Care homes need to move residents who can still bear some weight on their legs, but can't stand up alone, between bed, wheelchair, chair and toilet. Two carers now do this by hand, and hurt their backs. The product is a powered standing and transfer aid on wheels. One carer pushes it up to the seated person; it supports the body, brings the person off the seat with both feet still carried, and is wheeled to the next seat. It has no driven wheels.

It works indoors, several times an hour, and is wiped with disinfectant. Cushion covers must come off for washing. The base has to come close to toilet pans, which leave little room in front of them. The battery comes off without tools.

Homes buy from a care-equipment catalogue. The maker has a general metalworking shop with coating and assembly, and regular suppliers of castings, forgings, extrusions, plastics, rubber, textiles, woodwork, springs, drives and electronics.

| Target or limit | Value |
|---|---|
| User | up to 100 kg, 1.40 to 1.80 m tall |
| Rise of the body support | at least 300 mm |
| Time for a full lift | at most 20 s |
| Step up for the feet | at most 80 mm |
| Doorway | 800 mm clear, castors turned any way |
| Mass | 35 kg |
| Supply | 24 V battery, 200 W at most, 50 lifts a charge |
| Lowering | stops on an obstacle; possible without current |
| Stability | ISO 10535: loaded, upright on a 10° slope |
| Volume | 500 a year |
| Cost | €2,500 to make; tooling €100,000 in all |

## Design

**What the lift has to do**

A seated person's weight lies behind the feet. The machine must first bring the trunk over the feet, then raise it. I size the drives for all 100 kg (981 N) on the chest support, although feet and seat normally share it. I also allow 1 kN of push from the two knees together.

Places below are measured toward the user (y) and up (z). The lower hinge is at y 0, z 225. The chest support starts at y 509, z 707.

**Which motion**

| Motion | At the brief's limits | Result |
|---|---|---|
| Straight mast | Load stays at y 509, almost over the front castors at 537 | Trunk stays out near the front tipping edge |
| One hinge at the base | Support is 701 mm from the hinge and already 482 above it, so it can rise only 219 mm | Misses 300 mm |
| Two hinges, arm and head | Arm swings back 22.5°, head pitches 39.5° more | Support moves 379 mm back and 359 mm up |

I take two hinges, and pay for a second drive. The second hinge is at y 133, z 737.

**Turning the hinges**

Geared motors on the hinges would need large self-locking reducers. Two bought hoist actuators on long levers do the same work, which suits the cost aim. Their screws lock themselves.

| | Swing | Pitch |
|---|---|---|
| Needed, lowered | 981 N × 0.509 m + about 40 N m of own weight = 540 N m | 981 N × 0.376 m + about 26 N m = 395 N m |
| Actuator | 6,000 N, 5 mm/s, stroke 54 | 4,000 N, 9 mm/s, stroke 125 |
| Shortest lever | 121 mm, raised | 169 mm, lowered |
| Available there | 726 N m | 675 N m |

The swing lever is 147 mm when lowered, where the need is greatest, so 882 N m is available there. The strokes take 11 s and 14 s.

The arm turns on a 20 mm C45 shaft in two PTFE-lined bushes. With the actuator pushing 3.7 kN, each bush carries about 1.3 kN, or 3 MPa over its 20 × 21.5 mm.

**A low base that gets close**

The user stands on the base. Four castors with 50 mm wheels, screwed into bushes in 6.35 mm plates, keep the tread at 62 mm. Two braked castors with 100 mm wheels stand behind, outside the footplate. Their stems are 544 mm apart. Turned fully outward, their pedals make the machine about 755 mm wide, so a wider stance would risk the doorway.

The front edge is hollowed by about 50 mm for a toilet pan's foot.

The swing actuator pushes on the outrigger, the plate that carries the middle castors, midway between two rails. At 6,000 N the bending there is 3,000 N × 0.111 m = 333 N m. The plate alone, 92 × 6.35 mm, would see about 540 MPa and yield. A 50.8 × 25.4 × 2 mm cross tube beneath it carries the load at about 140 MPa.

**Holding the person**

The chest leans on a pad between two underarm rolls. Each roll swings in by 12° under the user's weight, and a spring opens it again. Half the user at the middle of a roll puts 490 N × 0.21 m = 103 N m on its stud. That is about 104 MPa at the 21.6 mm neck.

The knee pad slides toward and away from the user on two stays, with four settings, 26 mm apart, to suit different legs. Each stay takes 500 N × 0.273 m = 137 N m. At a plunger hole this gives about 320 MPa, too near the yield of S355, so the 19.05 × 4 mm stays are hardened 42CrMo4.

**Materials and processes at 500 a year**

Seven large covers as injection moulds, at a guessed €30,000 each, would use the tooling budget twice over. They are vacuum formed instead, with 2.5 mm walls, drafted flanks and wide corners. Only the small cases and the latch justify injection moulds.

| Pieces | Material | Process |
|---|---|---|
| Legs, outrigger, toe plate, deck, arm plates, lugs, cheeks | S355 | laser, folded where needed, welded, powder coated |
| Shelves, rail caps, ties, tabs | S235 | same |
| Base rails; handle and grip | S355; S235 tube | bent |
| Cross tube, arm tube, posts | S235 | sawn |
| Swing and pitch hubs, pivot boss, knee sockets | S235 | turned; bores finished after welding |
| Shafts, actuator pins, studs | C45 | turned |
| Carrier, straps, knee plate; roll cores | S355 | laser, folded where needed; bent tube |
| Knee stays | 42CrMo4 tube | bent, welded to brackets, hardened, chromed |
| Large covers | ABS | vacuum formed, routed |
| Battery and box cases; handset cases, latch | ABS V0; ABS | injection moulded |
| Belly clamp and shoe | acetal | routed |
| Cushions; their covers | foam; coated fabric | moulded round inserts; cut and sewn |
| Knee liners; keypad; boards | PTFE; NBR; FR4 | sawn; pressed; etched |

Each folded thickness has one inside bend radius, so the brake needs few tools.

**Power, leads and coming down safely**

Two 12 V, 2.9 Ah lead-acid blocks hold 70 Wh. A 100 kg lift takes about 2.5 A in each motor: 2.5 A × 24 V × (11 + 14) s = 0.42 Wh. The pack hangs on four hooks. Pulling its latch and lifting it 12 mm frees it.

The control box sits below the pack. Handset, stop button and both actuators plug into coded sockets in its underside, and a steel keeper shuts the plugs in. The motor leads pass a split grommet into the arm, with slack for the hinges and for taking off the shell.

Each actuator has a switch that stops it when the rod is pulled. Lowered, the swing switch allows 150 N × 0.147 / 0.509 = 43 N at the pad, and the pitch switch 100 N × 0.169 / 0.376 = 45 N, besides the support's own weight. Raised, they allow more straight down: 150 N × 0.121 / 0.130 = 140 N and 100 N × 0.174 / 0.203 = 86 N; whether the switches must be set lower for that is still to be worked out. A key on the box lowers the machine if handset or controller fails. Without current, a 6 mm hexagon key turns each screw.

**Assembly and service**

1. Weld and coat the base, arm and head; press in the bushes.
2. Fit castors, footplate and pivot covers.
3. Pin the pitch actuator into the arm, then hang the arm on its shaft with a shim each side.
4. Pin in the swing actuator, then the head.
5. Fit the belly cover, the body support, and the shield, shell and cap.
6. Screw on the rail and control box, plug in the leads, and slide in the knee carrier.
7. Hang on battery and handset, and run the path under load.

The actuators come out by their pins and circlips. Roll and knee covers open by hook and loop; the chest cover needs three screws out.

**Check against the brief**

| Target | Verdict |
|---|---|
| 100 kg | Met by calculation on both hinges with the load at the chest support; load test to come. On the rolls, at y 627, it needs 655 of 882 N m in swing and 511 of 675 in pitch, but the controller's stop at 125 kg (487 N m in pitch at the chest support) would cut that lift short: its setting has to be reworked before release |
| 1.40 to 1.80 m | To be tested with users; the knee pad adjusts by 78 mm fore and aft, but not in height |
| Rise 300 mm | Met: 359 mm |
| 20 s | Met at rated speed with both drives running together: 14 s |
| Step 80 mm | Met: 62 mm |
| Doorway 800 mm | Met: about 755 mm at worst |
| 35 kg | Missed: estimated at 40 kg; the welded steel frame is the price of low tooling. Question to the buyer: may it weigh 40 kg and what the castor arms below add, or is a lighter frame worth dearer tooling? |
| 24 V, 200 W | Met: 2 × 24 V × 4 A = 192 W |
| 50 lifts | To be tested; raising takes about 21 of 70 Wh, lowering comes on top |
| Stops on an obstacle | To be tested over the whole path |
| Lowering without current | Met, by hexagon key |
| ISO 10535, 10° | Missed with all 100 kg hung on the support: estimated 1° forward when lowered with the load on the rolls; rearward when raised about 11°, to be confirmed by a tilt test; sideways not worked out yet, which must be done with the castor arms below |
| Washable covers | Met |
| Wiped with disinfectant | Not shown: some agents stress-crack ABS; formed and screwed parts have to be tested with those the homes use |
| Several times an hour | Not shown: up and down runs the pitch drive for 28 s; the supplier must state the actuators' duty and life |
| Battery off without tools | Met: latch and a 12 mm lift |
| Close to toilet pans | To be tested; the front edge is hollowed by about 50 mm |
| 500 a year | Suits the processes chosen |
| €2,500 and €100,000 | Not costed; bought actuators and formed covers serve them, but parts and tools have to be quoted and added up before release |

The stability shortfall can tip a user over, so it can't stay. The middle of the rolls lies about 90 mm ahead of the front castors' stems. A longer toe would help against tipping forward, but would meet the toilet pan sooner. The front castors must therefore move toward the user on two arms that pass beside the pan; how far, for 10° with the load on the rolls, has to be worked out, and the doorway and the approach to a wheelchair checked again. Against tipping rearward, the swing stops at 22.5°. At 30.5° the raised support would stand 0.85 m × sin 8° = 118 mm further from the user, and the machine would tip at an estimated 6°, for only about 10 mm more rise. The earlier stop keeps the common centre of mass 118 mm × 100 / 140 = 84 mm nearer the user, at a height of about 0.9 m, so the 6° becomes about 11°; a tilt test must confirm it. The model that follows doesn't have the castor arms yet, nor the knee pad's change below, and both hold up its release. With the user standing on the footplate and leaning on the pad, I estimate 15° or more rearward, still to be tested. The belly cover also passes the knee pad by only a few millimetres at the nearest setting. That can crush a finger: the pad's steel plate itself comes within about 14 mm of the cover, and the lowered shell closes to a few millimetres from the pad as well, so plate and pad must both be reshaped until 25 mm stay free of cover and shell over the whole path at every setting. Whether enough foam is then left between plate and knees has to be worked out.

design.py (build123d, millimetres) builds the pieces and their assembly, and ends with product, the parts list, where each made piece names the folder of its shop programs. Its other words: bodies: what moves as one, the first standing still; joins: how the copies of a body hold; joints: a tree, each at 0 in the pose drawn; after: joints that move first; holds_by: the pair that keeps a setting, or hand, or load; flexible: thin and springy; stops: copies that meet at the end of a range; loops: pins that close a linkage; rolls: how it runs on the floor; springs: their two ends; cables: drawn only; order: each copy with the way it comes from, and how far; show: about six seconds of the product at work; comes_out: pulls right out; slack: loose by nature, but captive; along: threaded on before the wire is fixed; carries: the load of its use; yearly: how many are made in a year; spec: the ratings, loads, sizes and flows of such a product; drives: what moves each axis; tools: tool points with their payload. Part 1 of 4:

FILE: design.py
import math
from functools import cache

from build123d import *

# Standing and transfer aid, fully lowered. x runs across, y toward the user; a place "from the side" is (y, z).

# Stock
T2, T2_5, T3, T5, T6, T8 = 1.9, 2.28, 3.04, 4.76, 6.35, 7.94  # steel sheet, by gauge
BEND_R = {T2: 2, T2_5: 2.5, T3: 3, T5: 7, T8: 11}  # inside radii on the brake
WALL = 2.5  # covers and cases
CLOTH = 1  # the cushions' covers, of coated fabric
FORM_PLUS = 0.1  # room under a screw's head for the scatter of a formed wall
WELD_PLAY = 0.2  # round a tube or tab in its cut hole
RUN_FIT = 0.04  # off a shaft
WELD_NUTS = {5: (7, 0.7, 10, 4), 6: (8, 0.75, 11, 5)}  # DIN 929, by thread: the sheet's hole for its collar, the collar's height, flats, height

# Axes
SWING_AT, SWING_RANGE = (0, 225), 22.5
PITCH_AT, PITCH_RANGE = (133, 737), 39.5
SWING_FOOT, SWING_EYE = (183, 106), (120, 347)
PITCH_FOOT, PITCH_EYE = (48, 345), (225, 579)
SWING_STROKE, PITCH_STROKE = 54, 125  # the limit switches open half a degree past each range
FORK_GAP, EYE_W, EYE_R, PIN_D, PIN_HOLE = 25.4, 24.6, 12.5, 10, 10.2
FORK_HALF = FORK_GAP / 2 + T5
PIN_GRIP, PIN_HEAD, PIN_END, PIN_GROOVE = 2 * FORK_HALF + 0.8, (15, 3), 3, (9.6, 1.1)
ROD_D, ACTUATOR_TUBE_D = 25, 38
SWING_GEARBOX, SWING_MOTOR, SWING_TUBE_TOP = (20, 112, 60, 62), (58, 64, 122), 220  # from, to, wide, deep; at, diameter, reach
PITCH_GEARBOX, PITCH_MOTOR, PITCH_TUBE_TOP = (34, 76, 48), (42, 42, 165), 242  # from, to, wide; offset, diameter, top
WORM_CAP = (40, 39)  # on the swing gearbox's front: diameter, reach
HAND_BOSS, HAND_KEY, HAND_X = (14, 3), (6, 8), -30  # for lowering by hand: diameter, height; hexagon, depth; its place on the pitch gearbox
SWING_BUSH, PITCH_BUSH = (20, 23, 21.5, 30), (16, 18, 17, 24)  # bore, outside, length, flange

# Base
LEG_X, LEG_Z, LEG_REAR, LEG_FRONT = 146.5, 113, -97, 36
LEG_IN = LEG_X - T5
LEG_CROWN = [(72, 135, 3), (19, 258, 24), (-40, 256, 95), (LEG_REAR, 195, 110)]
REAR_CASTOR, LEG_TOE_R, LEG_HEEL = (272, -108), 26, (203, -102)
RAIL_D, RAIL_WALL, RAIL_BEND = 31.75, 2.4, 63.5
FOOT_Z = 62
DECK_Z = FOOT_Z - WALL
RAIL_X, RAIL_Z = LEG_IN - RAIL_D / 2, DECK_Z - T6 - RAIL_D / 2
RAIL_PATH = [(36, 170), (97, RAIL_Z), (481, RAIL_Z)]
RAIL_DRAIN, DRAIN_FROM_END, VENT_FROM_MOUTH = 6, 9, 22  # both in the underside
CROSS_TUBE, CROSS_Y, CROSS_HALF = (50.8, 25.4, 2), 190, 117
MID_CASTOR, FRONT_CASTOR = (240, 186), (109, 537)
CASTOR_BUSH_D, CASTOR_BUSH_L = 14.287, 11
OUTRIGGER_Y, DECK_Y, DECK_HALF, DECK_FLANGE = 138, (230, 466), 184, 24
TONGUE_W, TONGUE_Y = 30, 385  # of the toe plate, along each rail
SHELF_Z, SHELF_REAR, SHELF_TABS, TAB_W = 159.5, -62, (14, -42), 20
COVER_X, COVER_SCREWS, COVER_SCREW_Z = 97, (-38, 2), 177
PIVOT_COVER = [(-68, 165, 22), (28, 159, 16), (-2, 230, 21), (-4, 170, 81)]  # circles that its rim runs round
PIVOT_COVER_STEP = (109, 16, 210)  # lowered to this x, before this y and under this z, for rail and socket
BOSS_D, BOSS_X = 28.575, 98.2
BOSS_L = LEG_IN - BOSS_X
CLAMP_BORE, SHIM = 16, (20.1, 28, 1)  # the shims, 0.2 to 2 thick, are chosen to suit the welded base
SHAFT_SHOULDERS = (LEG_X + 1.5, LEG_X - 2)  # the right one stands proud of its leg, the left one stays sunk
NUT_SEATS, STUD_L, RELIEF = (SHAFT_SHOULDERS[0], LEG_X), 19, (9.4, 3)  # threaded ends of the swing shaft
FOOTPLATE = [(112, 187, 60), (228, 186, 40), (238, 256, -29), (129, 499, 62), (0, 632, -120)]  # circles, right half
FOOT_EDGE, FOOT_DRAFT, SKIRT_Z, SKIRT_STEP, LIP_Z = 7, 3, 22, (420, 28), 53
EAR_CUT, TOE_CUT, CUT_R, CUT_LIP_R = (207, 262), 162, 9.525, 10
RAIL_NOTCH_R, LUG_SLOT = 18.5, (164, 234, 40)

# Knee carrier
SOCKET_D, SOCKET_Y, SOCKET_Z = 25.4, (-45, 94), 192
SOCKET_BORE, LINER = 22.5, (22.225, 1.4)
STAY_D, STAY_WALL, STAY_BEND = 19.05, 4, 38.1
STAY_X, STAY_Y, STAY_TAIL, STAY_TOP = LEG_IN - SOCKET_D / 2, 181, -20, 446
PLUNGER_Y, PLUNGER_PIN, PLUNGER_LIFT, KNEE_PITCH, KNEE_HOLES = 82, 5, 5, 26, (-1, 0, 1, 2)
PLUNGER_BOSS, PLUNGER_HOLE, PLUNGER_SEAT = (14.287, 11.7), 14.5, 23  # diameter, length; in the socket; its top, above the socket's axis
PLUNGER_NOSE, LINER_HOLE = 13, 10.2
KNEE_AT, KNEE_LEAN, KNEE_H, KNEE_LOW = (142, 515), -20, 150, 188
KNEE_PLAN = [(60, 76, 30), (95, 22, 20), (97, 0, 6), (222, 0, 6), (257, 60, 7),  # (x, depth, radius)
             (232, 82, 15), (208, 63, 12), (118, 63, 15), (95, 108, 30), (96, 148, 18)]
KNEE_CENTRE, KNEE_POCKET, KNEE_EDGE, KNEE_SEAM = (110, 14), (114, 154, 73), 3, 2.5
KNEE_PLATE, KNEE_PLATE_Y = [(72, 102), (108, 27), (212, 27)], (-142, -9)
KNEE_WAIST = (120, -88)  # between the wings: half its width, its top
KNEE_KEYS = [(0, -115, 20), (44, -115, 20), (186, -106, 34), (146, -38, 24), (186, -38, 24)]  # x, y, diameter; the foam keys through them
BRACKET_Y, BRACKET_L, BRACKET_SCREW = -108, 60, (145.5, 18)

# Arm
ARM_IN = 72.3
ARM_OUT = ARM_IN + T3
ARM_PLATE = [(*SWING_AT, 28), (340, 290, -303), (*PITCH_AT, 22), (170, 600, 140), (100, 400, 145)]
ARM_WINDOWS = [(22, 505, 40), (60, 590, 36)]
SWING_HUB_D, SWING_HUB_HALF = 31.75, 95.5
ARM_TUBE, ARM_TUBE_AT = (31.75, 2.4), (5, 315)
TIE_Y, TIE_W, TIE_H, RAIL_SCREW_X = (-6, 205), 40, 18, 24
PITCH_GROOVE, PITCH_SHAFT_END, CIRCLIP = ARM_OUT + 0.4, ARM_OUT + 5, (15.2, 1.1)
SHELL_R, SHELL_TOP_R, SHELL_TOP_ANGLE, SHELL_FOOT_R, SHELL_FOOT_ANGLE = 555, 34, 124.5, 28, 199.5
SHELL_SCREWS, CAPPED_HOLE = [(23, 385), (73, 682)], 7
POST_D, POST_L = 9.525, 17
SHELL_HALF, SHELL_CORNER, COVER_DRAFT = ARM_IN + POST_L + WALL + 0.1, 25, 1.2
SHELL_TRIM = [(-70, 88), (-84, 108, 12), (-62, 128, 30), (-25, 172, 40), (6, 196, 10), (-22, 204, 12), (-22, 248, 18), (28, 240, 8), (60, 274, 60),
              (75, 314, 60), (77, 365, 120), (108, 470, 300), (152, 565, 95), (120, 655, 70), (134, 692, 60), (138, 745), (138, 790)]
RECESS_AT, RECESS_LEAN, RECESS_HALF, RECESS_LEDGE_Z, RECESS_R, RECESS_LIP, RECESS_DRAFT = (12, 451), 15, 52, 357, 8, 7, 2
BUTTON_Y, BUTTON_HOLE, CABLE_HOLE_Y, CABLE_HOLE = 277, 22.225, -77.5, 22.225
BELLY_FRONT, BELLY_HALF, BELLY_CORNER = 37.5, 82.5, 35
BELLY_TRIM = [(-38, -50), (302, -50), (313, -30, 5), (318, 60, 40), (342, 118, 20), (340, 152, 22), (178, 152, 40), (126, 76, 120), (92, 56, 60), (15, 34, 60),
              (-38, 6, 15)]
BELLY_DENT, BELLY_SLOT = (135, 72, 71), (72, 62)  # at, radius, floor's x; wide enough for a hexagon key, to
CLAMP_Y, SHOE_Y, BLOCK_T, CLAMP_SCREW_X, CLAMP_SLIT = 258, 98, 15, 11, 3.4

# Head
PITCH_HUB_D, PITCH_HUB_HALF = 28.575, 71
CAP_AT, CAP_R, CAP_HALF, CAP_CORNER = (155, 446), 331, 97.2, 28
CAP_TRIM = [(122, 795), (122, 762, 12), (112, 745, 30), (102, 712, 24), (132, 688, 26), (180, 711, 60), (253, 706, 2), (262, 711, 10), (278, 710, 10),
            (286, 702, 4), (312, 697, 80), (378, 668, 8), (398, 695)]
CAP_SCOOP = (76, 60, 4)  # angle on the crown, radius, depth
CAP_NOTCH, CAP_TABS = (37, 334), (64, 82)  # wide, from y; angles on the crown
SHIELD_LEAN, SHIELD_FRONT, SHIELD_HALF, SHIELD_CORNER = 43, 42.5, 91.3, 45
SHIELD_TRIM = [(263, 540), (360, 642), (336, 672, 40), (302, 705, 20), (282.5, 707), (282.5, 679.5, 14.5), (253.5, 679.5, 14.5), (253.5, 712), (143, 715, 4),
               (141, 655, 110), (186, 599, 140), (228, 572.5, 60)]
SHIELD_SCREW, SHIELD_TAB_Y, SHIELD_ROD_D = (297, 688), 47, 12.7
TAB, TAB_T, TAB_SCREW_X = (90, 20), T5, 35
HANDLE_AT, HANDLE_LEAN, HANDLE_D, HANDLE_WALL, HANDLE_HALF, HANDLE_L, HANDLE_BEND = (268, 694), -45, 25.4, 1.6, (183, 172), 237, 55
GRIP_Y, GRIP_LEAN, GRIP_D, GRIP_WALL, GRIP_HALF, GRIP_L, GRIP_BEND = -77, -50, 22.225, 1.6, 148, 91, 44.45
NECK, NECK_FROM, NECK_Y = (FORK_GAP, 44.45, 2.3), (310, 694), -43
CHEST_AT, CHEST_LEAN = (416, 716), -20
CARRIER_Z = CLOTH + T2
FLANGE_Z = CARRIER_Z + T6
FLANGE, FLANGE_SCREWS = (112, -95, -11), [(x, y) for x in (-40, 40) for y in (-24, -56)]
CARRIER_WINDOW = (26, -88, -26)  # half its width, from y, to y
PAD_SCREWS = [(0, -2), (-40, -104), (40, -104)]
CHEST_PLATE = [(64, -144, 14), (110, -47, 8), (50, -47, 5), (50, 6, 8)]
CHEST_PAD = [(125, -171, 26), (125, -120, 40), (101, -62, 80), (98, 10, 200), (96, 70, 26), (58, 70, 26), (24, 40, 40)]
CHEST_THICK, CHEST_SLOPE, CHEST_HOLLOW, CHEST_EDGE, CHEST_RELIEF = 84, 9, 400, 20, (52, -44, 35, 24)
CHEST_SEAM, HUB_POCKET, POCKET_R = 44, (40, 37), 4
CHEST_BOARD, PLYWOOD = [(108, -154, 12), (108, -120, 24), (88, -56, 10), (42, -56, 10), (42, 26, 12)], 8
TEE_NUT = (7.7, 19, 1.3, 9)  # barrel, flange, its thickness, height

# Underarm supports
SWIVEL_X, SWIVEL_R, SWIVEL_ANGLE, SWIVEL_RANGE = 91, 32, 20, 12
STOP_R, STOP_D, PIN_SEAT = 27, 6, 5.98
STOP_SLOT, STOP_PLAY = 7.6, 0.1  # its width clears the pin after welding and coating; the play is at each end
STRAP_W, STRAP_T, STRAP_TAIL, STRAP_DEEP, STRAP_Z = 54, T8, 37, 58, CARRIER_Z - 1
SWIVEL_BUSH, SWIVEL_HUB_D, HUB_TOP = (22, 25, 25), 34.925, STRAP_Z - 3.5  # bore, outside, length
HUB_END = HUB_TOP - SWIVEL_BUSH[2]
THRUST_WASHER, END_PLAY, SPIGOT_D, FRICTION_D = (16.2, 30, 1.5), 0.5, 16, 46
STOP_L, SPRING_PIN_L, SPRING_SPREAD = 32, 24, 32  # the last in degrees, from the stop pin to the strap's
COIL_WIRE, COIL_R, COIL_TURNS, COIL_PITCH, COIL_TOP = 3, 20.5, 3, 3.3, -9  # of the return spring
COIL_LEG, COIL_HOOK_R, COIL_WOUND = 6, 6, 56  # fitted, it is wound up by so many degrees: 2.1 N m open, 2.5 shut
STUD_COLLAR, STUD_RELIEF, STUD_HOLE, ROOT_R = (34, 4), (21.6, 3), (8, 20), 0.8
STUD_THREAD, SWIVEL_NUT, STUD_STEM, STEM_HEXAGON = (24, 1.5, 20), (36, 12), (14, 14), (12, 8)
CORE_D, CORE_WALL, CORE_X, CORE_TOP, CORE_L, CORE_BEND = 22.225, 2.4, 47, 38, 280, 55
ROLL_X, ROLL_Z, ROLL_TOP, ROLL_ELBOW, ROLL_ANGLE, ROLL_L, ROLL_BEND = 53.5, -45, 60, -70, 67, 312, 64
ROLL_R = (35, 41, 52)  # at the top, at the elbow, along the bar
ROLL_EDGE, GUSSET, BAND = 3, 23, (30, -47, -32)  # half the gusset's width; the band: half its width, from y, to y

# Battery, its rail and the control box: x across, y up the recess, z out of its floor
CASE_SPLIT, CASE_DRAFT, LIP_H = 40, 1, 2
BATTERY_HALF, BATTERY_Y, BATTERY_BACK, BATTERY_FACE = 50, (-16, 252), 14, 99
BATTERY_SHOULDER, BATTERY_NECK, BATTERY_GRIP = 206.5, 50, (239, 74)
GRIP_SEAM, GRIP_STEP = 246, 42
CELL, CELL_Y, CELL_Z, CELL_RIBS, CELL_STOP_X = (79, 99, 56), (38, 152), 34, (8, 76, 118, 192), 18
CELL_PLAY, CELL_PAD = 0.6, (50, 30, 9)  # blocks are sold to 1 mm
TERMINAL_X, TERMINAL_Z, TERMINAL_H, CELL_TAB, RECEPTACLE = 29, 10, 3.6, (4.8, 0.8, 6.4), (7.5, 4.4, 17)
BATTERY_SCREWS = [(x, sum(CELL_Y) / 2, 85) for x in (-11, 11)] + [(x, 216, 36) for x in (-30, 30)]
HOOK_X, HOOK_Y, HOOK_NECK, BATTERY_LIFT = 42.5, (50, 168), 10, 12
HOOK_H, HOOK_LEAD, SLOT_FLARE = 5, (5, 3), 2
RAIL_Y, RAIL_FLANGE_Y, RAIL_WINDOW = (-58, 233.8), (12, 215), (24, 16, 186)
LATCH_Y, LATCH_T, LATCH_HALF, LATCH_Z, LATCH_TRAVEL, LATCH_SPRING = 229, 8, 38, (9, 68), 5, (11, 27)
LATCH_CATCH, LATCH_RAMP, RAMP_ANGLE, LATCH_PIP = 3.8, 4.2, 30, (4, 2)
PLUG_W, PLUG_Z, POLE_X, FUSE_AT = 26, 19, 6, (-6, 150)
BOX_HALF, BOX_Y, BOX_FACE, BOX_FACET, LOWERING_KEY = 46, (-80, -19), 83, (25, 12), (34, 16, 0.6)  # the facets: from x, angle
BOX_MID, LOWERING_Y, TAIL_Y = sum(BOX_Y) / 2, -66, -70
CHANNEL = (15, -63, 16)  # for the leads, behind the box: half its width, to y, depth
LOW_EAR, KEEPER_SCREW, BOX_TAB = (RAIL_SCREW_X, -86.5), (40, -84.5), (17, -93, -78)  # the tab: from x, from y, to y
RAIL_LEG = (15, 44, -91)  # under the box's lower ears: from x, to x, to y
KEEPER_X, KEEPER_FOOT, KEEPER_BAND, KEEPER_FORK, KEEPER_PLAY = (-21, 35.5), 12, 18, 5, 0.4
BOX_SCREWS = [(x, y) for x in (-36, 36) for y in (-54.5, -30.5)]
BOARD, BOARD_T, BOARD_Z = (83, 52), 1.6, 61
HEADERS = {"battery": (-16.5, -19), "stop": (-26, -19.5), "charger": (-35.5, -7), "pitch": (-12.5, -7), "swing": (15.5, -7), "handset": (27, -9.5),
           "lowering": (1.5, -7)}  # on the board, the last on its back
OUTLET_X = {"charger": -29, "pitch": -14.5, "handset": 0, "swing": 14.5, "stop": 29}  # sockets in the box's underside
OUTLET_NECK, OUTLET_DEPTH, PLUG_NOSE, PLUG_HEAD, PLUG_REACH, GROMMET_HOLE = 10, 12, (8, 7), (12, 13.5), 13, 8
PLUG_SHOULDER, PLUG_NECK = (11, 6.2), 8  # diameter, reach
CLIP_Y, CLIP_Z, CLIP_BASE = (0, 190), 16, (14, 12, 1.6)  # of the stop lead, on the recess's left wall inside the shell
LEADS = {"stop": (0, -6.5, 4), "pitch": (-5, 0, 6), "swing": (5, 0, 6)}  # place in the cable grommet, diameter
TIED_LEAD = (42, ARM_TUBE_AT[0] - (ARM_TUBE[0] + LEADS["swing"][2]) / 2, ARM_TUBE_AT[1])

# Handset: x across, y up, z toward the carer
HANDSET_X, HANDSET_T, HANDSET_HOOK_Y, HANDSET_LEAN = -113, 11, 64, 5
HANDSET = [(14, -80, 12), (21, 82, 8)]  # circles, right half
HANDSET_ARCH, KEYPAD_T = (0, -4, 96), 0.8
KEY_X, KEY_Y, LAMP_Y, GAUGE_Y, GAUGE_PITCH = 13, (56, 30), 71, -38, 4
LAMP_HOLE, LIGHT_PIPE = 2.6, (2.5, 8)
HANDSET_BOARD, HANDSET_SCREWS = (44, -58, 83), [(x, y) for x in (-16, 16) for y in (-52, 77)]
HANDSET_HEADER_Y = -53
HOOK_T, HOOK_W, HOOK_PLAY, HOOK_SCREWS = 3, 22, 0.15, [(-6, 8), (6, 8)]

# Castors: wheel diameter, wheel width, width over both, trail, height
BIG_CASTOR, SMALL_CASTOR = (100, 19, 66, 35, LEG_Z), (50, 13, 50, 19, DECK_Z - CASTOR_BUSH_L)
REAR_STEM_L, SMALL_STEM_L = 25, 10

UP, DOWN = (Align.CENTER, Align.CENTER, Align.MIN), (Align.CENTER, Align.CENTER, Align.MAX)
SIDES = (1, -1)


def polar(r, angle, about=(0, 0)):
    return about[0] + r * math.cos(math.radians(angle)), about[1] + r * math.sin(math.radians(angle))


def tan(angle):
    return math.tan(math.radians(angle))


def leaning(at, lean):
    """A plane across the robot through a place from the side; it faces the carer, and its top leans toward the user."""
    return Plane((0, *at), x_dir=(1, 0, 0), z_dir=(0, *polar(1, 180 - lean)))


def between(foot, eye):
    """The plane of a member whose y runs from one place to another."""
    return leaning(foot, math.degrees(math.atan2(eye[0] - foot[0], eye[1] - foot[1])))


def from_side(plane, y, z):
    return tuple(plane.from_local_coords((0, y, z)))[1:]


def side_view(plane):
    """The side view as a piece on that plane has it."""
    return Plane(plane.location.inverse() * Plane.YZ.location)


SWING_PLANE, PITCH_PLANE = between(SWING_FOOT, SWING_EYE), between(PITCH_FOOT, PITCH_EYE)
SWING_L, PITCH_L = math.dist(SWING_FOOT, SWING_EYE), math.dist(PITCH_FOOT, PITCH_EYE)
# The pitch actuator leans furthest toward the user where it stands square to the head's crank.
MID_STROKE_LEAN = math.degrees(math.asin(math.dist(PITCH_AT, PITCH_EYE) / math.dist(PITCH_AT, PITCH_FOOT)))
MID_STROKE_PLANE = between(PITCH_FOOT, PITCH_AT).rotated((-MID_STROKE_LEAN, 0, 0))
RECESS_PLANE, SHIELD_PLANE = leaning(RECESS_AT, RECESS_LEAN), leaning(PITCH_EYE, SHIELD_LEAN)
CHEST_PLANE, KNEE_PLANE = leaning(CHEST_AT, CHEST_LEAN), leaning(KNEE_AT, KNEE_LEAN)
HANDLE_PLANE = leaning(HANDLE_AT, HANDLE_LEAN)
GRIP_PLANE = leaning(from_side(CHEST_PLANE, GRIP_Y, FLANGE_Z + T5 + GRIP_D / 2), GRIP_LEAN)
NECK_TO = from_side(CHEST_PLANE, NECK_Y, FLANGE_Z + T5)
NECK_PLANE, NECK_L = between(NECK_FROM, NECK_TO), math.dist(NECK_FROM, NECK_TO)
NECK_MITRE = 90 - NECK_PLANE.y_dir.get_angle(-CHEST_PLANE.y_dir)
HANDLE_TOP = from_side(HANDLE_PLANE, HANDLE_L, 0)
HANDSET_PLANE = leaning(from_side(leaning(HANDLE_TOP, HANDSET_LEAN), -HANDSET_HOOK_Y, HANDLE_D / 2 + HOOK_PLAY + HOOK_T + HANDSET_T), HANDSET_LEAN)
SHELL_AT = polar(SHELL_TOP_R - SHELL_R, SHELL_TOP_ANGLE, PITCH_AT)
TAB_R = math.sqrt((CAP_R - WALL) ** 2 - (TAB[1] / 2) ** 2) - TAB_T
SHIELD_SIDE = SHIELD_HALF + (SHIELD_PLANE.to_local_coords(Vector(0, *SHIELD_SCREW)).Z + SHIELD_FRONT) * tan(COVER_DRAFT)
SHIELD_ROD_HALF = round(SHIELD_SIDE - WALL - 0.15, 1)
KNEE_SEAT = KNEE_PLATE[-1][1] - T3 / 2


def across(x, at=(0, 0)):
    """Places a piece with its z along x, at a place from the side."""
    return Plane((x, *at), x_dir=(0, 1, 0), z_dir=(1, 0, 0)).location


def outward(x, at=(0, 0)):
    way = math.copysign(1, x)
    return Plane((x, *at), x_dir=(0, way, 0), z_dir=(way, 0, 0)).location


def closed(turns):
    """The face inside straights and arcs; each turn is (start, heading, end)."""
    edges = []
    for (start, heading, end), (onward, _, _) in zip(turns, turns[1:] + turns[:1]):
        if (end - start).length > 1e-4:
            edges.append(Edge.make_tangent_arc(start, heading, end))
        if (onward - end).length > 1e-4:
            edges.append(Edge.make_line(end, onward))
    face = Face(Wire(edges))
    return face if face.normal_at().Z > 0 else -face


def outline(*corners):
    """A polygon of (x, y) or, where the corner is rounded, (x, y, radius)."""
    points, turns = [Vector(*c[:2]) for c in corners], []
    for k, (point, corner) in enumerate(zip(points, corners)):
        come, go = (point - points[k - 1]).normalized(), (points[(k + 1) % len(points)] - point).normalized()
        back = corner[2] * tan(come.get_angle(go) / 2) if len(corner) > 2 else 0
        turns.append((point - come * back, come, point + go * back))
    return closed(turns)


def belt(circles, inset=0):
    """The outline that runs anticlockwise round circles (x, y, radius); a negative radius is a hollow, none a corner."""
    rounds = [(Vector(x, y), r - inset if r else 0) for x, y, r in circles]
    headings = []
    for (a, ra), (b, rb) in zip(rounds, rounds[1:] + rounds[:1]):
        slant = (ra - rb) / (b - a).length
        headings.append(math.atan2((b - a).Y, (b - a).X) + math.asin(slant if abs(slant) < 1 - 1e-9 else round(slant)))
    rim = lambda centre, r, way: centre + Vector(math.sin(way), -math.cos(way)) * r
    return closed([(rim(c, r, come), Vector(math.cos(come), math.sin(come)), rim(c, r, go))
                   for (c, r), come, go in zip(rounds, headings[-1:] + headings, headings)])


def both_halves(right):
    return [*right, *((-x, *rest) for x, *rest in reversed(right) if x)]


def strip(points, t, r):
    """The section of sheet t thick that is folded along a middle line, with inside radius r."""
    points, left, right = [Vector(*p) for p in points], [], []
    ways = [(b - a).normalized() for a, b in zip(points, points[1:])]
    for point, come, go in zip(points, ways[:1] + ways, ways + ways[-1:]):
        out = Vector(-(come + go).Y, (come + go).X) * (t / 2 / (1 + come.dot(go)))
        turn = come.cross(go).Z
        for edge, way in ((left, 1), (right, -1)):
            edge.append((*tuple(point + out * way)[:2], 0 if abs(turn) < 1e-9 else r if turn * way > 0 else r + t))
    return outline(*left, *reversed(right))


def oblong(half, y0, y1, r):
    """The corner circles of a rounded rectangle."""
    return both_halves([(half - r, y0 + r, r), (half - r, y1 - r, r)])


def bore(d, at, way, depth):
    return Solid.make_cylinder(d / 2, depth, Plane(at, z_dir=way))


def taper(circles, z0, z1, draft, inset=0):
    """A prism round circles that narrows from z0 to z1."""
    levels = ((z0, inset), (z1, inset + abs(z1 - z0) * tan(draft)))
    return Solid.make_loft([(Plane.XY.offset(z) * belt(circles, i)).outer_wire() for z, i in levels], ruled=True)


def cup(circles, z0, z1, draft, edge, inset=0):
    """The outside of a cup from its rim at z0 to its floor at z1; with an inset, the room inside."""
    floor = z1 - math.copysign(inset, z1 - z0)
    with BuildPart() as body:
        add(taper(circles, z0, floor, draft, inset))
        fillet(body.faces().sort_by(Axis.Z)[-1 if z1 > z0 else 0].edges(), edge - inset)
    return body.part


def hood(side, circles, at, half, crown, corner, inset):
    """The body of a formed cover: a side profile between two drafted flanks, half apart at a place, closer toward the crown."""
    with BuildPart() as body:
        extrude(side * belt(circles, inset), half + 20, both=True)
        for way in SIDES:
            normal = side.from_local_coords((*polar(tan(COVER_DRAFT), crown), way)) - side.origin
            split(bisect_by=Plane(side.from_local_coords((*at, way * (half - inset))), z_dir=normal), keep=Keep.BOTTOM)
        flanks = body.faces().sort_by(Axis.X)
        open_side = side.from_local_coords(polar(1, crown)) - side.origin
        fillet([e for f in (flanks[0], flanks[-1]) for e in f.edges().sort_by(Axis((0, 0, 0), open_side))[1:]], corner - inset)
    return body.part


def bent_tube(points, d, wall, r):
    with BuildPart() as tube:
        with BuildLine() as path:
            FilletPolyline(*points, radius=r)
        with BuildSketch(Plane(points[0], z_dir=Vector(points[1]) - Vector(points[0]))):
            Circle(d / 2)
            Circle(d / 2 - wall, mode=Mode.SUBTRACT)
        sweep(path=path.wire())
    return tube.part


def turned(*profile):
    """A round piece along z, from its (radius, z) profile."""
    with BuildPart() as piece:
        revolve(Plane.XZ * outline(*profile), Axis.Z)
    return piece.part


def sleeve(d, inside, length, lead=0.5):
    """A tube from z = 0, with a lead-in at both ends of its bore."""
    r = inside / 2
    return turned((r + lead, 0), (d / 2, 0), (d / 2, length), (r + lead, length), (r, length - lead), (r, lead))


def grown(face, by):
    with BuildSketch() as sketch:
        add(face)
        if by:
            offset(amount=by)
    return sketch.face()


def panel(cover, x=(-400, 400), y=(-400, 400), z=(-400, 400), tilt=0):
    """The panel of a cushion's cover that lies between these seams, which may be tilted about x."""
    with BuildPart() as piece:
        add(cover)
        with Locations(Rot(tilt, 0, 0) * Pos(x[0], y[0], z[0])):
            Box(x[1] - x[0], y[1] - y[0], z[1] - z[0], align=Align.MIN, mode=Mode.INTERSECT)
    return piece.part


def mirrored(right):
    with BuildPart() as left:
        add(right)
        mirror(about=Plane.YZ, mode=Mode.REPLACE)
    return left.part


# Base


def leg(shaft_hole):
    bend = BEND_R[T5]
    toe, crown = LEG_X + bend + 1, LEG_Z + T5 + bend + 1
    with BuildPart() as plate:
        fold = [(LEG_X - T5 / 2, crown), (LEG_X - T5 / 2, LEG_Z + T5 / 2), (toe, LEG_Z + T5 / 2)]
        extrude(Plane.XZ.offset(-LEG_FRONT) * strip(fold, T5, bend), LEG_FRONT - LEG_REAR)
        extrude(Plane.YZ.offset(LEG_IN) * outline((LEG_REAR, crown), (LEG_CROWN[0][0] - 10, crown, 3), *LEG_CROWN), T5)
        foot = [(toe, LEG_REAR, 0), (LEG_HEEL[0] - 10, LEG_HEEL[1] - 56, -58), (*REAR_CASTOR, LEG_TOE_R), (toe + 6, LEG_FRONT, 0), (toe, LEG_FRONT, 0)]
        extrude(Plane.XY.offset(LEG_Z) * belt(foot), T5)
        with BuildSketch(Plane.YZ.offset(LEG_IN)):
            with Locations(SWING_AT):
                Circle(shaft_hole / 2)
            with Locations(*((y, SHELF_Z + T3 / 2) for y in SHELF_TABS)):
                Rectangle(TAB_W + WELD_PLAY, T3 + 2 * WELD_PLAY)
        extrude(amount=T5, mode=Mode.SUBTRACT)
        add(bore(12.5, (*REAR_CASTOR, LEG_Z), (0, 0, 1), T5), mode=Mode.SUBTRACT)
    return plate.part


def make_right_leg():
    return leg(SWING_BUSH[0] + 0.5)


def make_left_leg():
    return mirrored(leg(CLAMP_BORE + 0.5))


def make_right_shelf():
    """Stiffens the leg, saddles the rail and carries the pivot cover"""
    inner, top = COVER_X + WALL, SHELF_Z + T3
    (y0, z0), (y1, z1) = RAIL_PATH[:2]
    slope = (y1 - y0) / (z0 - z1)
    saddle = y0 + (z0 - top) * slope - RAIL_D / 2 * (math.hypot(1, slope) - 1)
    flat = inner + T3 + BEND_R[T3] + 1
    with BuildPart() as shelf:
        fold = [(inner + T3 / 2, COVER_SCREW_Z + 9), (inner + T3 / 2, SHELF_Z + T3 / 2), (flat, SHELF_Z + T3 / 2)]
        extrude(Plane.XZ.offset(-COVER_SCREWS[1] - 12) * strip(fold, T3, BEND_R[T3]), COVER_SCREWS[1] - COVER_SCREWS[0] + 24)
        with BuildSketch(Plane.XY.offset(SHELF_Z)):
            add(outline((flat, SHELF_REAR, 4), (LEG_IN, SHELF_REAR), (LEG_IN, saddle - 9), (flat + 4, saddle - 9), (flat, saddle - 22)))
            with Locations(*((LEG_IN + T5 / 2, y) for y in SHELF_TABS)):
                Rectangle(T5, TAB_W)
            with Locations((RAIL_X, saddle)):
                Circle(RAIL_D / 2 + 0.1, mode=Mode.SUBTRACT)
        extrude(amount=T3)
        add([bore(3, (inner, y, COVER_SCREW_Z), (1, 0, 0), T3) for y in COVER_SCREWS], mode=Mode.SUBTRACT)
    return shelf.part


def make_left_shelf():
    return mirrored(make_right_shelf())


RAIL_POINTS, RAIL_MOUTH = [(0, y, z) for y, z in RAIL_PATH], between(*RAIL_PATH[:2])


def make_base_rail():
    """Shut at both ends; it drains at its low end, and breathes under its high one."""
    with BuildPart() as rail:
        add(bent_tube(RAIL_POINTS, RAIL_D, RAIL_WALL, RAIL_BEND))
        add(bore(RAIL_DRAIN, (0, RAIL_PATH[-1][0] - DRAIN_FROM_END, RAIL_Z), (0, 0, -1), RAIL_D), mode=Mode.SUBTRACT)
        add(bore(RAIL_DRAIN, RAIL_MOUTH.from_local_coords((0, VENT_FROM_MOUTH, 0)), -RAIL_MOUTH.z_dir, RAIL_D), mode=Mode.SUBTRACT)
    return rail.part


def make_rail_plug():
    """Welded flush into a rail's upturned mouth, to keep wash water out"""
    with BuildPart() as plug:
        Cylinder((RAIL_D - WELD_PLAY) / 2 - RAIL_WALL, T2, align=UP)
    return plug.part


def make_rail_cap():
    """Shuts a rail's end and ties it to the toe plate, so that the castor's load doesn't flatten the tube"""
    r = RAIL_D / 2 - 1
    with BuildPart() as cap:
        extrude(belt([(0, 0, r), (r, RAIL_D / 2, 0), (-r, RAIL_D / 2, 0)]), -T3)
    return cap.part


def make_cross_tube():
    """Coped to the rails; it takes the swing actuator's thrust"""
    wide, high, wall = CROSS_TUBE
    with BuildPart() as tube:
        with BuildSketch(Plane.YZ):
            RectangleRounded(wide, high, 2 * wall)
            RectangleRounded(wide - 2 * wall, high - 2 * wall, wall, mode=Mode.SUBTRACT)
        extrude(amount=CROSS_HALF, both=True)
        add([bore(RAIL_D, (s * RAIL_X, -wide, (high - RAIL_D) / 2), (0, 1, 0), 2 * wide) for s in SIDES], mode=Mode.SUBTRACT)
    return tube.part


def make_outrigger():
    """Carries the middle castors and the actuator lugs"""
    heel, ear = FOOTPLATE[:2]
    with BuildPart() as bar:
        extrude(belt(both_halves([(*heel[:2], heel[1] - OUTRIGGER_Y), (*ear[:2], ear[2] - FOOT_EDGE), (DECK_HALF, DECK_Y[0], 0)])), T6)
        with Locations(*((s * MID_CASTOR[0], MID_CASTOR[1]) for s in SIDES)):
            Hole((CASTOR_BUSH_D + WELD_PLAY) / 2)
    return bar.part


def tongues(play=0):
    return [Pos(s * RAIL_X, 0) * belt(oblong(TONGUE_W / 2, TONGUE_Y, DECK_Y[1] + 10, 8), -play) for s in SIDES]


def make_toe_plate():
    """Carries the front castors; its tongues are welded along both sides of each rail"""
    lobe, hollow = FOOTPLATE[3:]
    with BuildPart() as bar:
        extrude(belt(both_halves([(DECK_HALF, DECK_Y[1], 0), (*lobe[:2], lobe[2] - FOOT_EDGE), (*hollow[:2], hollow[2] - FOOT_EDGE)])), T6)
        extrude(tongues(), T6)
        with Locations(*((s * FRONT_CASTOR[0], FRONT_CASTOR[1]) for s in SIDES)):
            Hole((CASTOR_BUSH_D + WELD_PLAY) / 2)
    return bar.part


def make_castor_bush():
    """Gives a small castor's stem its length of thread"""
    with BuildPart() as bush:
        Cylinder(CASTOR_BUSH_D / 2, CASTOR_BUSH_L, align=UP)
        Hole(4)
    return bush.part


def make_deck():
    """Under the user's feet, flush between outrigger and toe plate"""
    with BuildPart() as deck:
        fold = both_halves([(DECK_HALF - T2_5 / 2, -DECK_FLANGE), (DECK_HALF - T2_5 / 2, -T2_5 / 2)])
        extrude(Plane.XZ * strip(fold, T2_5, BEND_R[T2_5]), DECK_Y[1] - DECK_Y[0])
        extrude([Pos(0, -DECK_Y[1]) * tongue for tongue in tongues(WELD_PLAY)], -T2_5, mode=Mode.SUBTRACT)
    return deck.part


def make_base_lug():
    with BuildPart() as lug:
        extrude(belt([(LUG_SLOT[0] + 4, DECK_Z, 0), (LUG_SLOT[1] - 5, DECK_Z, 0), (*SWING_FOOT, 14)]), T5)
        with Locations(SWING_FOOT):
            Hole(PIN_HOLE / 2)
    return lug.part


def make_pivot_boss():
    return sleeve(BOSS_D, SWING_BUSH[0], BOSS_L)


def make_clamp_boss():
    """The left nut draws the swing shaft's step against this boss"""
    return sleeve(BOSS_D, CLAMP_BORE, BOSS_L, 0.3)


def make_knee_socket():
    with BuildPart() as socket:
        add(sleeve(SOCKET_D, SOCKET_BORE, SOCKET_Y[1] - SOCKET_Y[0], 0.3))
        add(bore(PLUNGER_HOLE, (0, 0, PLUNGER_Y - SOCKET_Y[0]), (0, -1, 0), SOCKET_D), mode=Mode.SUBTRACT)
    return socket.part


def make_knee_liner():
    """Lets the stay slide although the hand pushes far above it; the plunger's nose keeps it in the socket"""
    d, wall = LINER
    with BuildPart() as liner:
        Cylinder(d / 2, SOCKET_Y[1] - SOCKET_Y[0], align=UP)
        Hole(d / 2 - wall)
        add(bore(LINER_HOLE, (0, 0, PLUNGER_Y - SOCKET_Y[0]), (0, -1, 0), d), mode=Mode.SUBTRACT)
    return liner.part


def make_plunger_boss():
    with BuildPart() as boss:
        Cylinder(PLUNGER_BOSS[0] / 2, PLUNGER_BOSS[1], align=DOWN)
        Hole(5)
    return boss.part


def make_swing_shaft():
    r, small, neck = (SWING_BUSH[0] - RUN_FIT) / 2, (CLAMP_BORE - RUN_FIT) / 2, RELIEF[0] / 2
    right, left = ([(land, at - 1), (land - 1, at), (neck, at), (neck, at + RELIEF[1]), (6, at + RELIEF[1]), (6, seat + STUD_L - 1), (5, seat + STUD_L),
                    (0, seat + STUD_L)] for land, at, seat in zip((r, small), SHAFT_SHOULDERS, NUT_SEATS))
    step = [(r, BOSS_X - 0.3), (r - 0.3, BOSS_X), (small, BOSS_X)]
    return turned(*right, *((x, -z) for x, z in reversed(step + left)))


@cache
def footplate_body(inset):
    skirt = FOOT_Z - SKIRT_Z + 10
    return cup(both_halves([(x, y, r + skirt * tan(FOOT_DRAFT)) for x, y, r in FOOTPLATE]), FOOT_Z - skirt, FOOT_Z, FOOT_DRAFT, FOOT_EDGE, inset)


def skirt_cut(at, way, low):
    """Where the skirt sweeps up to a lip, at one end of the room that a castor swings in."""
    far = at + way * 90
    return outline((at - way * 2 * CUT_LIP_R, low - 15), (at - way * 2 * CUT_LIP_R, low), (at, low, CUT_LIP_R), (at, LIP_Z, CUT_R), (far, LIP_Z),
                   (far, low - 15))


def lug_slot():
    return belt(oblong(LUG_SLOT[2] / 2, *LUG_SLOT[:2], 4))


def make_footplate():
    step_y, step_z = SKIRT_STEP
    with BuildPart() as cover:
        add(footplate_body(0))
        add(footplate_body(WALL), mode=Mode.SUBTRACT)
        extrude(Plane.YZ * outline((0, 0), (0, step_z), (step_y, step_z, CUT_R), (step_y, 0)), 300, both=True, mode=Mode.SUBTRACT)
        split(bisect_by=Plane.XY.offset(SKIRT_Z))
        for s in SIDES:
            extrude(Plane.XZ.offset(-MID_CASTOR[1]) * skirt_cut(s * EAR_CUT[0], s, step_z), 90, mode=Mode.SUBTRACT)
            extrude(Plane.YZ.offset(s * 240) * skirt_cut(EAR_CUT[1], -1, step_z), 40, both=True, mode=Mode.SUBTRACT)
            extrude(Plane.XZ.offset(-600) * skirt_cut(s * TOE_CUT, -s, SKIRT_Z), 110, mode=Mode.SUBTRACT)
            with BuildSketch(Plane.XZ.offset(-OUTRIGGER_Y)):
                with Locations((s * RAIL_X, RAIL_Z - 20)):
                    SlotCenterToCenter(40, 2 * RAIL_NOTCH_R, rotation=90)
            extrude(amount=60, mode=Mode.SUBTRACT)
        with Locations((0, 540, LIP_Z)):
            Box(TOE_CUT, 100, LIP_Z, align=DOWN, mode=Mode.SUBTRACT)
        extrude(Plane.XY.offset(LIP_Z) * lug_slot(), FOOT_Z, mode=Mode.SUBTRACT)
    return cover.part


def pivot_cover_body(inset):
    """Lies with the side view in its x and y."""
    return cup(PIVOT_COVER, LEG_IN + 6, COVER_X, 3, 7, inset)


def pivot_cover_step():
    _, y, z = PIVOT_COVER_STEP
    return outline((y, z - 90), (y + 60, z - 90), (y + 60, z), (y, z, 7))


def pivot_cover():
    with BuildPart() as cover:
        add(pivot_cover_body(0))
        add(pivot_cover_body(WALL), mode=Mode.SUBTRACT)
        split(bisect_by=Plane.XY.offset(LEG_IN - 0.3), keep=Keep.BOTTOM)
        extrude(Plane.XY.offset(PIVOT_COVER_STEP[0]) * pivot_cover_step(), 50, mode=Mode.SUBTRACT)
        add(bore(BOSS_D + 2, (*SWING_AT, COVER_X - 1), (0, 0, 1), 5), mode=Mode.SUBTRACT)
        add([bore(3.4, (y, COVER_SCREW_Z, COVER_X - 1), (0, 0, 1), 5) for y in COVER_SCREWS], mode=Mode.SUBTRACT)
    return cover.part


def make_right_pivot_cover():
    return pivot_cover()


def make_left_pivot_cover():
    return mirrored(pivot_cover())


# Knee carrier

STAY_POINTS = [(0, STAY_TAIL, 0), (0, STAY_Y, 0), (0, STAY_Y, STAY_TOP - SOCKET_Z)]


def make_knee_stay():
    with BuildPart() as stay:
        add(bent_tube(STAY_POINTS, STAY_D, STAY_WALL, STAY_BEND))
        add([bore(PLUNGER_PIN + 0.2, (0, PLUNGER_Y + k * KNEE_PITCH, 0), (0, 0, 1), STAY_D) for k in KNEE_HOLES], mode=Mode.SUBTRACT)
    return stay.part


def make_stay_bracket():
    web = STAY_X - STAY_D / 2 - T3 / 2
    with BuildPart() as bracket:
        fold = [(web, -3), (web, T3 / 2 - KNEE_SEAT), (KNEE_POCKET[1] - 1.5, T3 / 2 - KNEE_SEAT)]
        extrude(Plane.XZ * strip(fold, T3, BEND_R[T3]), BRACKET_L / 2, both=True)
        with Locations(*((BRACKET_SCREW[0], s * BRACKET_SCREW[1]) for s in SIDES)):
            Hole(3.3)
    return bracket.part


def knee_plate_blank():
    with BuildPart() as plate:
        fold = both_halves([(x, -depth) for x, depth in reversed(KNEE_PLATE)])
        extrude(Plane.XZ.offset(-KNEE_PLATE_Y[1]) * strip(fold, T3, BEND_R[T3]), KNEE_PLATE_Y[1] - KNEE_PLATE_Y[0])
        (low, top), (inner, waist), outer = KNEE_PLATE_Y, KNEE_WAIST, KNEE_PLATE[-1][0]
        extrude(outline(*both_halves([(outer, low, 6), (outer, top, 12), (inner, top, 12), (inner, waist, 6)])), -KNEE_H, mode=Mode.INTERSECT)
        for x, y, d in both_halves(KNEE_KEYS):
            with Locations((x, y)):
                Hole(d / 2)
    return plate.part


KNEE_SCREWS = [(s * BRACKET_SCREW[0], BRACKET_Y + k * BRACKET_SCREW[1]) for s in SIDES for k in SIDES]


def make_knee_plate():
    """Inside the knee pad: its wings back the knees over the pad's whole height, and its waist is cranked round and under the arm"""
    with BuildPart() as plate:
        add(knee_plate_blank())
        with Locations(*KNEE_SCREWS):
            Hole(WELD_NUTS[6][0] / 2)
    return plate.part


def knee_insert():
    """The plate with its capped weld nuts, as the mould holds it."""
    with BuildPart() as insert:
        add(knee_plate_blank())
        add([bore(13, (*at, -KNEE_SEAT - T3), (0, 0, -1), 8) for at in KNEE_SCREWS])
    return insert.part


def knee_plan():
    return outline(*both_halves([(x, -depth, r) for x, depth, r in KNEE_PLAN]))


@cache
def knee_pad_body(inset):
    plan = knee_plan()
    with BuildPart() as pad:
        extrude(Plane.XZ.offset(inset) * grown(plan, -inset), KNEE_H - 2 * inset)
        arm = Plane(KNEE_PLANE.location.inverse() * Pos(0, KNEE_HOLES[-1] * KNEE_PITCH, 0) * MID_STROKE_PLANE.location * Plane.XZ.location)
        extrude(arm * belt(oblong(BELLY_HALF + 5, -BELLY_FRONT - 4, 150, BELLY_CORNER + 4), -inset), -PITCH_L - 40, mode=Mode.SUBTRACT)
        levels, scoop = pad.edges().group_by(Axis.Y), pad.edges(Select.NEW)
        fillet([edge for edge in pad.edges() if edge in (*scoop, *levels[0], *levels[-1])], KNEE_EDGE - inset)
        with BuildPart():  # the centre reaches lower than the wings
            with BuildSketch(Plane.XZ.offset(KNEE_H - 10)):
                add(grown(plan, -KNEE_EDGE - 1 - inset))
                add(belt(oblong(KNEE_CENTRE[0], -200, -KNEE_CENTRE[1], 6), inset), mode=Mode.INTERSECT)
            extrude(amount=KNEE_LOW - KNEE_H + 10 - inset)
        flank = Plane(KNEE_PLANE.location.inverse() * Pos(0, KNEE_HOLES[-1] * KNEE_PITCH + 3, 0) * Plane.YZ.location)
        extrude(flank * grown(outline(*SHELL_CUT), inset), SHELL_HALF + 4.5 + inset, both=True, mode=Mode.SUBTRACT)
    return pad.part


def knee_pockets(inset, deep=KNEE_SEAT):
    x0, x1, top = KNEE_POCKET
    plan = Plane.XY.offset(-deep) * belt(oblong((x1 - x0) / 2, -KNEE_LOW, -top, 4), -inset)
    return [Pos(s * (x0 + x1) / 2, 0) * Solid.extrude(plan, (0, 0, deep + 1)) for s in SIDES]


def make_knee_pad():
    with BuildPart() as pad:
        add(knee_pad_body(CLOTH))
        add([*knee_pockets(CLOTH), knee_insert()], mode=Mode.SUBTRACT)
    return pad.part


@cache
def knee_back_body(inset):
    """Behind the plate, the cover turns into the brackets' pockets."""
    with BuildPart() as body:
        add(knee_pad_body(inset))
        add(knee_pockets(inset, KNEE_SEAT + 5), mode=Mode.SUBTRACT)
    return body.part


@cache
def cloth(body):
    with BuildPart() as cover:
        add(body(0))
        add(body(CLOTH), mode=Mode.SUBTRACT)
    return cover.part


@cache
def make_knee_cover_right_top():
    return panel(cloth(knee_pad_body), x=(0, 400), y=(-KNEE_SEAM, 10))


def make_knee_cover_left_top():
    return mirrored(make_knee_cover_right_top())


def make_knee_cover_front():
    return panel(cloth(knee_pad_body), y=(-400, -KNEE_SEAM), z=(-400, -KNEE_SEAT))


def make_knee_cover_bottom():
    """Stitched under a wing, over the turned-in edges of the panels."""
    with BuildPart() as bottom:
        with BuildSketch():
            add(grown(knee_plan(), -KNEE_EDGE))
            with Locations((KNEE_POCKET[1], 0)):
                Rectangle(400, 400, align=(Align.MIN, Align.CENTER), mode=Mode.INTERSECT)
        extrude(amount=CLOTH / 2, both=True)
    return bottom.part

@cache
def make_knee_cover_right():
    """Its seam lies at the pocket's floor"""
    return panel(cloth(knee_back_body), x=(0, 400), y=(-400, -KNEE_SEAM), z=(-KNEE_SEAT, 10))


def make_knee_cover_left():
    return mirrored(make_knee_cover_right())


# Arm


def make_arm_plate():
    """One side of the arm, from the swing hub to the pitch shaft"""
    with BuildPart() as plate:
        with BuildSketch():
            add(belt(ARM_PLATE))
            holes = [(*SWING_AT, SWING_HUB_D + WELD_PLAY), (*ARM_TUBE_AT, ARM_TUBE[0] + WELD_PLAY), (*PITCH_AT, PITCH_BUSH[0])]
            for y, z, d in holes + ARM_WINDOWS + [(*at, POST_D + WELD_PLAY) for at in SHELL_SCREWS]:
                with Locations((y, z)):
                    Circle(d / 2, mode=Mode.SUBTRACT)
        extrude(amount=T3)
    return plate.part


def make_shell_post():
    """Welded through an arm plate; takes a shell screw"""
    with BuildPart() as post:
        Cylinder(POST_D / 2, POST_L, align=UP)
        Hole(2.5)
    return post.part


def make_arm_lug():
    """One of a pair that takes the swing actuator's rod and the pitch actuator's foot."""
    rim = [(*SWING_AT, 24), (115, 272, -53), (*SWING_EYE, 15), (84, 372, -20), (*PITCH_FOOT, 15), (*ARM_TUBE_AT, 24)]
    with BuildPart() as lug:
        extrude(belt(rim), T5)
        for at, d in ((SWING_AT, SWING_HUB_D + WELD_PLAY), (ARM_TUBE_AT, ARM_TUBE[0] + WELD_PLAY), (SWING_EYE, PIN_HOLE), (PITCH_FOOT, PIN_HOLE)):
            with Locations(at):
                Hole(d / 2)
    return lug.part


def make_swing_hub():
    return sleeve(SWING_HUB_D, SWING_BUSH[1], 2 * SWING_HUB_HALF, 1)


def make_arm_tube():
    with BuildPart() as tube:
        Cylinder(ARM_TUBE[0] / 2, 2 * ARM_OUT + 2)
        Hole(ARM_TUBE[0] / 2 - ARM_TUBE[1])
    return tube.part


def make_arm_tie():
    """Ties the plates behind the recess, and takes the battery rail's screws"""
    with BuildPart() as tie:
        fold = both_halves([((TIE_W - T3) / 2, -TIE_H), ((TIE_W - T3) / 2, -T3 / 2)])
        extrude(Plane.YZ * strip(fold, T3, BEND_R[T3]), ARM_IN, both=True)
        with GridLocations(2 * RAIL_SCREW_X, 0, 2, 1):
            Hole(WELD_NUTS[5][0] / 2)
    return tie.part


def make_box_tab():
    """Welded to an arm plate behind the recess; tapped for a lower ear of the control box and a foot of the plug keeper"""
    x, y0, y1 = BOX_TAB
    with BuildPart() as tab:
        extrude(outline((x, y0, 4), (ARM_IN, y0), (ARM_IN, y1), (x, y1, 4)), T5 / 2, both=True)
        with Locations(LOW_EAR, KEEPER_SCREW):
            Hole(2)
    return tab.part


def make_pitch_shaft():
    r, groove, end = (PITCH_BUSH[0] - RUN_FIT) / 2, PITCH_GROOVE, PITCH_SHAFT_END
    half = [(r, groove), (CIRCLIP[0] / 2, groove), (CIRCLIP[0] / 2, groove + CIRCLIP[1]), (r, groove + CIRCLIP[1]), (r, end - 1), (r - 1, end), (0, end)]
    return turned(*half, *((x, -z) for x, z in reversed(half)))


def make_actuator_pin():
    r, (head, high), (groove, wide) = PIN_D / 2, PIN_HEAD, PIN_GROOVE
    end = PIN_GRIP + wide + PIN_END
    return turned((0, -high), (head / 2, -high), (head / 2, 0), (r, 0), (r, PIN_GRIP), (groove / 2, PIN_GRIP), (groove / 2, PIN_GRIP + wide),
                  (r, PIN_GRIP + wide), (r, end - 1), (r - 1, end), (0, end))


@cache
def shell_body(inset):
    side = side_view(RECESS_PLANE)
    foot = polar(SHELL_R - SHELL_FOOT_R, SHELL_FOOT_ANGLE, SHELL_AT)
    profile = [(*PITCH_AT, SHELL_TOP_R), (*SHELL_AT, SHELL_R), (*foot, SHELL_FOOT_R), (*from_side(RECESS_PLANE, -365, -115), 0),
               (*from_side(RECESS_PLANE, 346, -115), 0)]
    across_screws = math.degrees(math.atan2(SHELL_SCREWS[1][1] - SHELL_SCREWS[0][1], SHELL_SCREWS[1][0] - SHELL_SCREWS[0][0])) + 90
    ledge = (RECESS_LEDGE_Z - RECESS_AT[1]) / math.cos(math.radians(RECESS_LEAN)) - inset
    with BuildPart() as recess:
        levels = [(z, RECESS_HALF + inset + z * tan(RECESS_DRAFT), ledge - z * tan(RECESS_LEAN)) for z in (-inset, 160)]
        loft([Plane.XY.offset(z) * outline(*both_halves([(half, low), (half, 400)])) for z, half, low in levels], ruled=True)
        fillet([e for e in recess.edges() if e.center().Z < 150 and e.center().Y < 390], RECESS_R + inset)
    with BuildPart() as body:
        add(hood(side, profile, SHELL_SCREWS[0], SHELL_HALF, across_screws, SHELL_CORNER, inset))
        add(recess.part, mode=Mode.SUBTRACT)
        back = max(body.faces().filter_by(lambda f: f.inner_wires()), key=lambda f: f.area)
        fillet(back.inner_wires()[0].edges(), RECESS_LIP - inset)
    return body.part


SHELL_CUT = [*SHELL_TRIM, (-150, SHELL_TRIM[-1][1]), (-150, SHELL_TRIM[0][1])]
RAIL_SCREWS = [(s * RAIL_SCREW_X, y) for y in TIE_Y for s in SIDES]
LOW_EARS, KEEPER_SCREWS = both_halves([LOW_EAR]), both_halves([KEEPER_SCREW])
RAIL_HOLES = [*((*at, 5.5) for at in RAIL_SCREWS), *((*at, 4.5) for at in LOW_EARS + KEEPER_SCREWS)]
RECESS_HOLES = [(0, BUTTON_Y, BUTTON_HOLE), (0, CABLE_HOLE_Y, CABLE_HOLE), *RAIL_HOLES]


def make_shell():
    side = side_view(RECESS_PLANE)
    with BuildPart() as shell:
        add(shell_body(0))
        extrude(side * outline(*SHELL_CUT), 110, both=True, mode=Mode.INTERSECT)
        add(shell_body(WALL), mode=Mode.SUBTRACT)
        add([bore(d, (x, y, 1), (0, 0, -1), 5) for x, y, d in RECESS_HOLES], mode=Mode.SUBTRACT)
        add([bore(CAPPED_HOLE, side.from_local_coords((*at, s * ARM_OUT)), (s, 0, 0), 30) for at in SHELL_SCREWS for s in SIDES], mode=Mode.SUBTRACT)
    return shell.part


@cache
def belly_body(inset):
    profile = [(-45, 40 - BELLY_FRONT, 40), (PITCH_L, 0, BELLY_FRONT), (PITCH_L + 80, 76, 40), (PITCH_L + 128, 165, 0), (-98, 165, 0)]
    at, r, floor = BELLY_DENT
    with BuildPart() as body:
        add(hood(Plane.YZ, profile, (0, -BELLY_FRONT), BELLY_HALF, -90, BELLY_CORNER, inset))
        for s in SIDES:  # the dents that let the knee pad come close
            dent = Plane((s * (floor - inset), at, -BELLY_FRONT - 4), z_dir=(s, 0, -tan(COVER_DRAFT)))
            add(Solid.make_cone(r - 14 + inset * 0.4, r + 6 + inset * 0.4, 20, dent), mode=Mode.SUBTRACT)
    return body.part


BELLY_SCREWS = [(-CLAMP_SCREW_X, CLAMP_Y), (CLAMP_SCREW_X, CLAMP_Y), (0, SHOE_Y)]


def belly_notch():
    return belt(oblong(BELLY_SLOT[0] / 2, -80, BELLY_SLOT[1], 10))


def make_belly_cover():
    """Rides on the pitch actuator's rod, and closes the arm toward the user."""
    with BuildPart() as cover:
        add(belly_body(0))
        extrude(Plane.YZ * outline(*BELLY_TRIM), 110, both=True, mode=Mode.INTERSECT)
        add(belly_body(WALL), mode=Mode.SUBTRACT)
        extrude(belly_notch(), -50, mode=Mode.SUBTRACT)
        add([bore(4.5, (x, y, 0), (0, 0, -1), 50) for x, y in BELLY_SCREWS], mode=Mode.SUBTRACT)
    return cover.part


BLOCK_FACE = BELLY_FRONT - WALL
PINCH_Y, PINCH_HALF = 20, 12
CLAMP_PLAN = both_halves([(19, -BLOCK_FACE, 2), (19, 9, 8), (PINCH_HALF, PINCH_Y - 5, 3.5), (PINCH_HALF, PINCH_Y + 6, 2)])


def make_belly_clamp():
    """A slit collar on the rod"""
    with BuildPart() as clamp:
        with BuildSketch():
            add(outline(*CLAMP_PLAN))
            Circle(ROD_D / 2, mode=Mode.SUBTRACT)
            Rectangle(CLAMP_SLIT, 40, align=(Align.CENTER, Align.MIN), mode=Mode.SUBTRACT)
        extrude(amount=BLOCK_T / 2, both=True)
        add([bore(4, (s * CLAMP_SCREW_X, -BLOCK_FACE, 0), (0, 1, 0), 15) for s in SIDES], mode=Mode.SUBTRACT)
        add([bore(d, (0, PINCH_Y, 0), (s, 0, 0), 20) for s, d in ((1, 4.5), (-1, 4))], mode=Mode.SUBTRACT)
    return clamp.part


def shoe_plan():
    with BuildSketch() as plan:
        add(outline(*both_halves([(14, -BLOCK_FACE, 2), (14, -15)])))
        Circle(ACTUATOR_TUBE_D / 2 + 0.3, mode=Mode.SUBTRACT)
    return plan.face()


def make_belly_shoe():
    """Slides on the actuator's tube"""
    with BuildPart() as shoe:
        extrude(shoe_plan(), BLOCK_T / 2, both=True)
        add(bore(4, (0, -BLOCK_FACE, 0), (0, 1, 0), BLOCK_FACE), mode=Mode.SUBTRACT)
    return shoe.part


# Head


def make_cheek():
    """One of the pair that makes the head's crank"""
    front = WALL + TAB_T - SHIELD_FRONT
    rim = [(*PITCH_AT, 19), (*PITCH_EYE, 16), (*from_side(SHIELD_PLANE, 14, -31), -12),
           *((*from_side(SHIELD_PLANE, y, front), 0) for y in (SHIELD_TAB_Y - TAB[1] / 2, 120)),
           (350, 672, 0), (350, 740, 0), (196, 785, 0), (152, 792, -36)]
    with BuildPart() as cheek:
        with BuildSketch():
            add(belt(rim))
            with Locations(CAP_AT):
                Circle(TAB_R, mode=Mode.INTERSECT)
            add(belt([(230, 636, 22), (228, 728, 18), (186, 726, 20)]), mode=Mode.SUBTRACT)
            for at, d in ((PITCH_AT, PITCH_HUB_D + WELD_PLAY), (PITCH_EYE, PIN_HOLE), (SHIELD_SCREW, SHIELD_ROD_D + WELD_PLAY), ((286, 640), 38)):
                with Locations(at):
                    Circle(d / 2, mode=Mode.SUBTRACT)
        extrude(amount=T5)
    return cheek.part


def make_pitch_hub():
    return sleeve(PITCH_HUB_D, PITCH_BUSH[1], 2 * PITCH_HUB_HALF, 1)


def make_neck():
    wide, high, wall = NECK
    with BuildPart() as neck:
        with BuildSketch(Plane.XZ):
            RectangleRounded(wide, high, 2 * wall)
            RectangleRounded(wide - 2 * wall, high - 2 * wall, wall, mode=Mode.SUBTRACT)
        extrude(amount=-NECK_L - high)
        split(bisect_by=Plane((0, NECK_L, 0), z_dir=(0, 1, tan(NECK_MITRE))), keep=Keep.BOTTOM)
    return neck.part


def make_neck_flange():
    with BuildPart() as flange:
        extrude(belt(oblong(FLANGE[0] / 2, *FLANGE[1:], 8)), T5)
        with Locations(*FLANGE_SCREWS):
            Hole(3.3)
        with Locations((0, NECK_Y)):
            Hole(3)  # vents the neck
    return flange.part
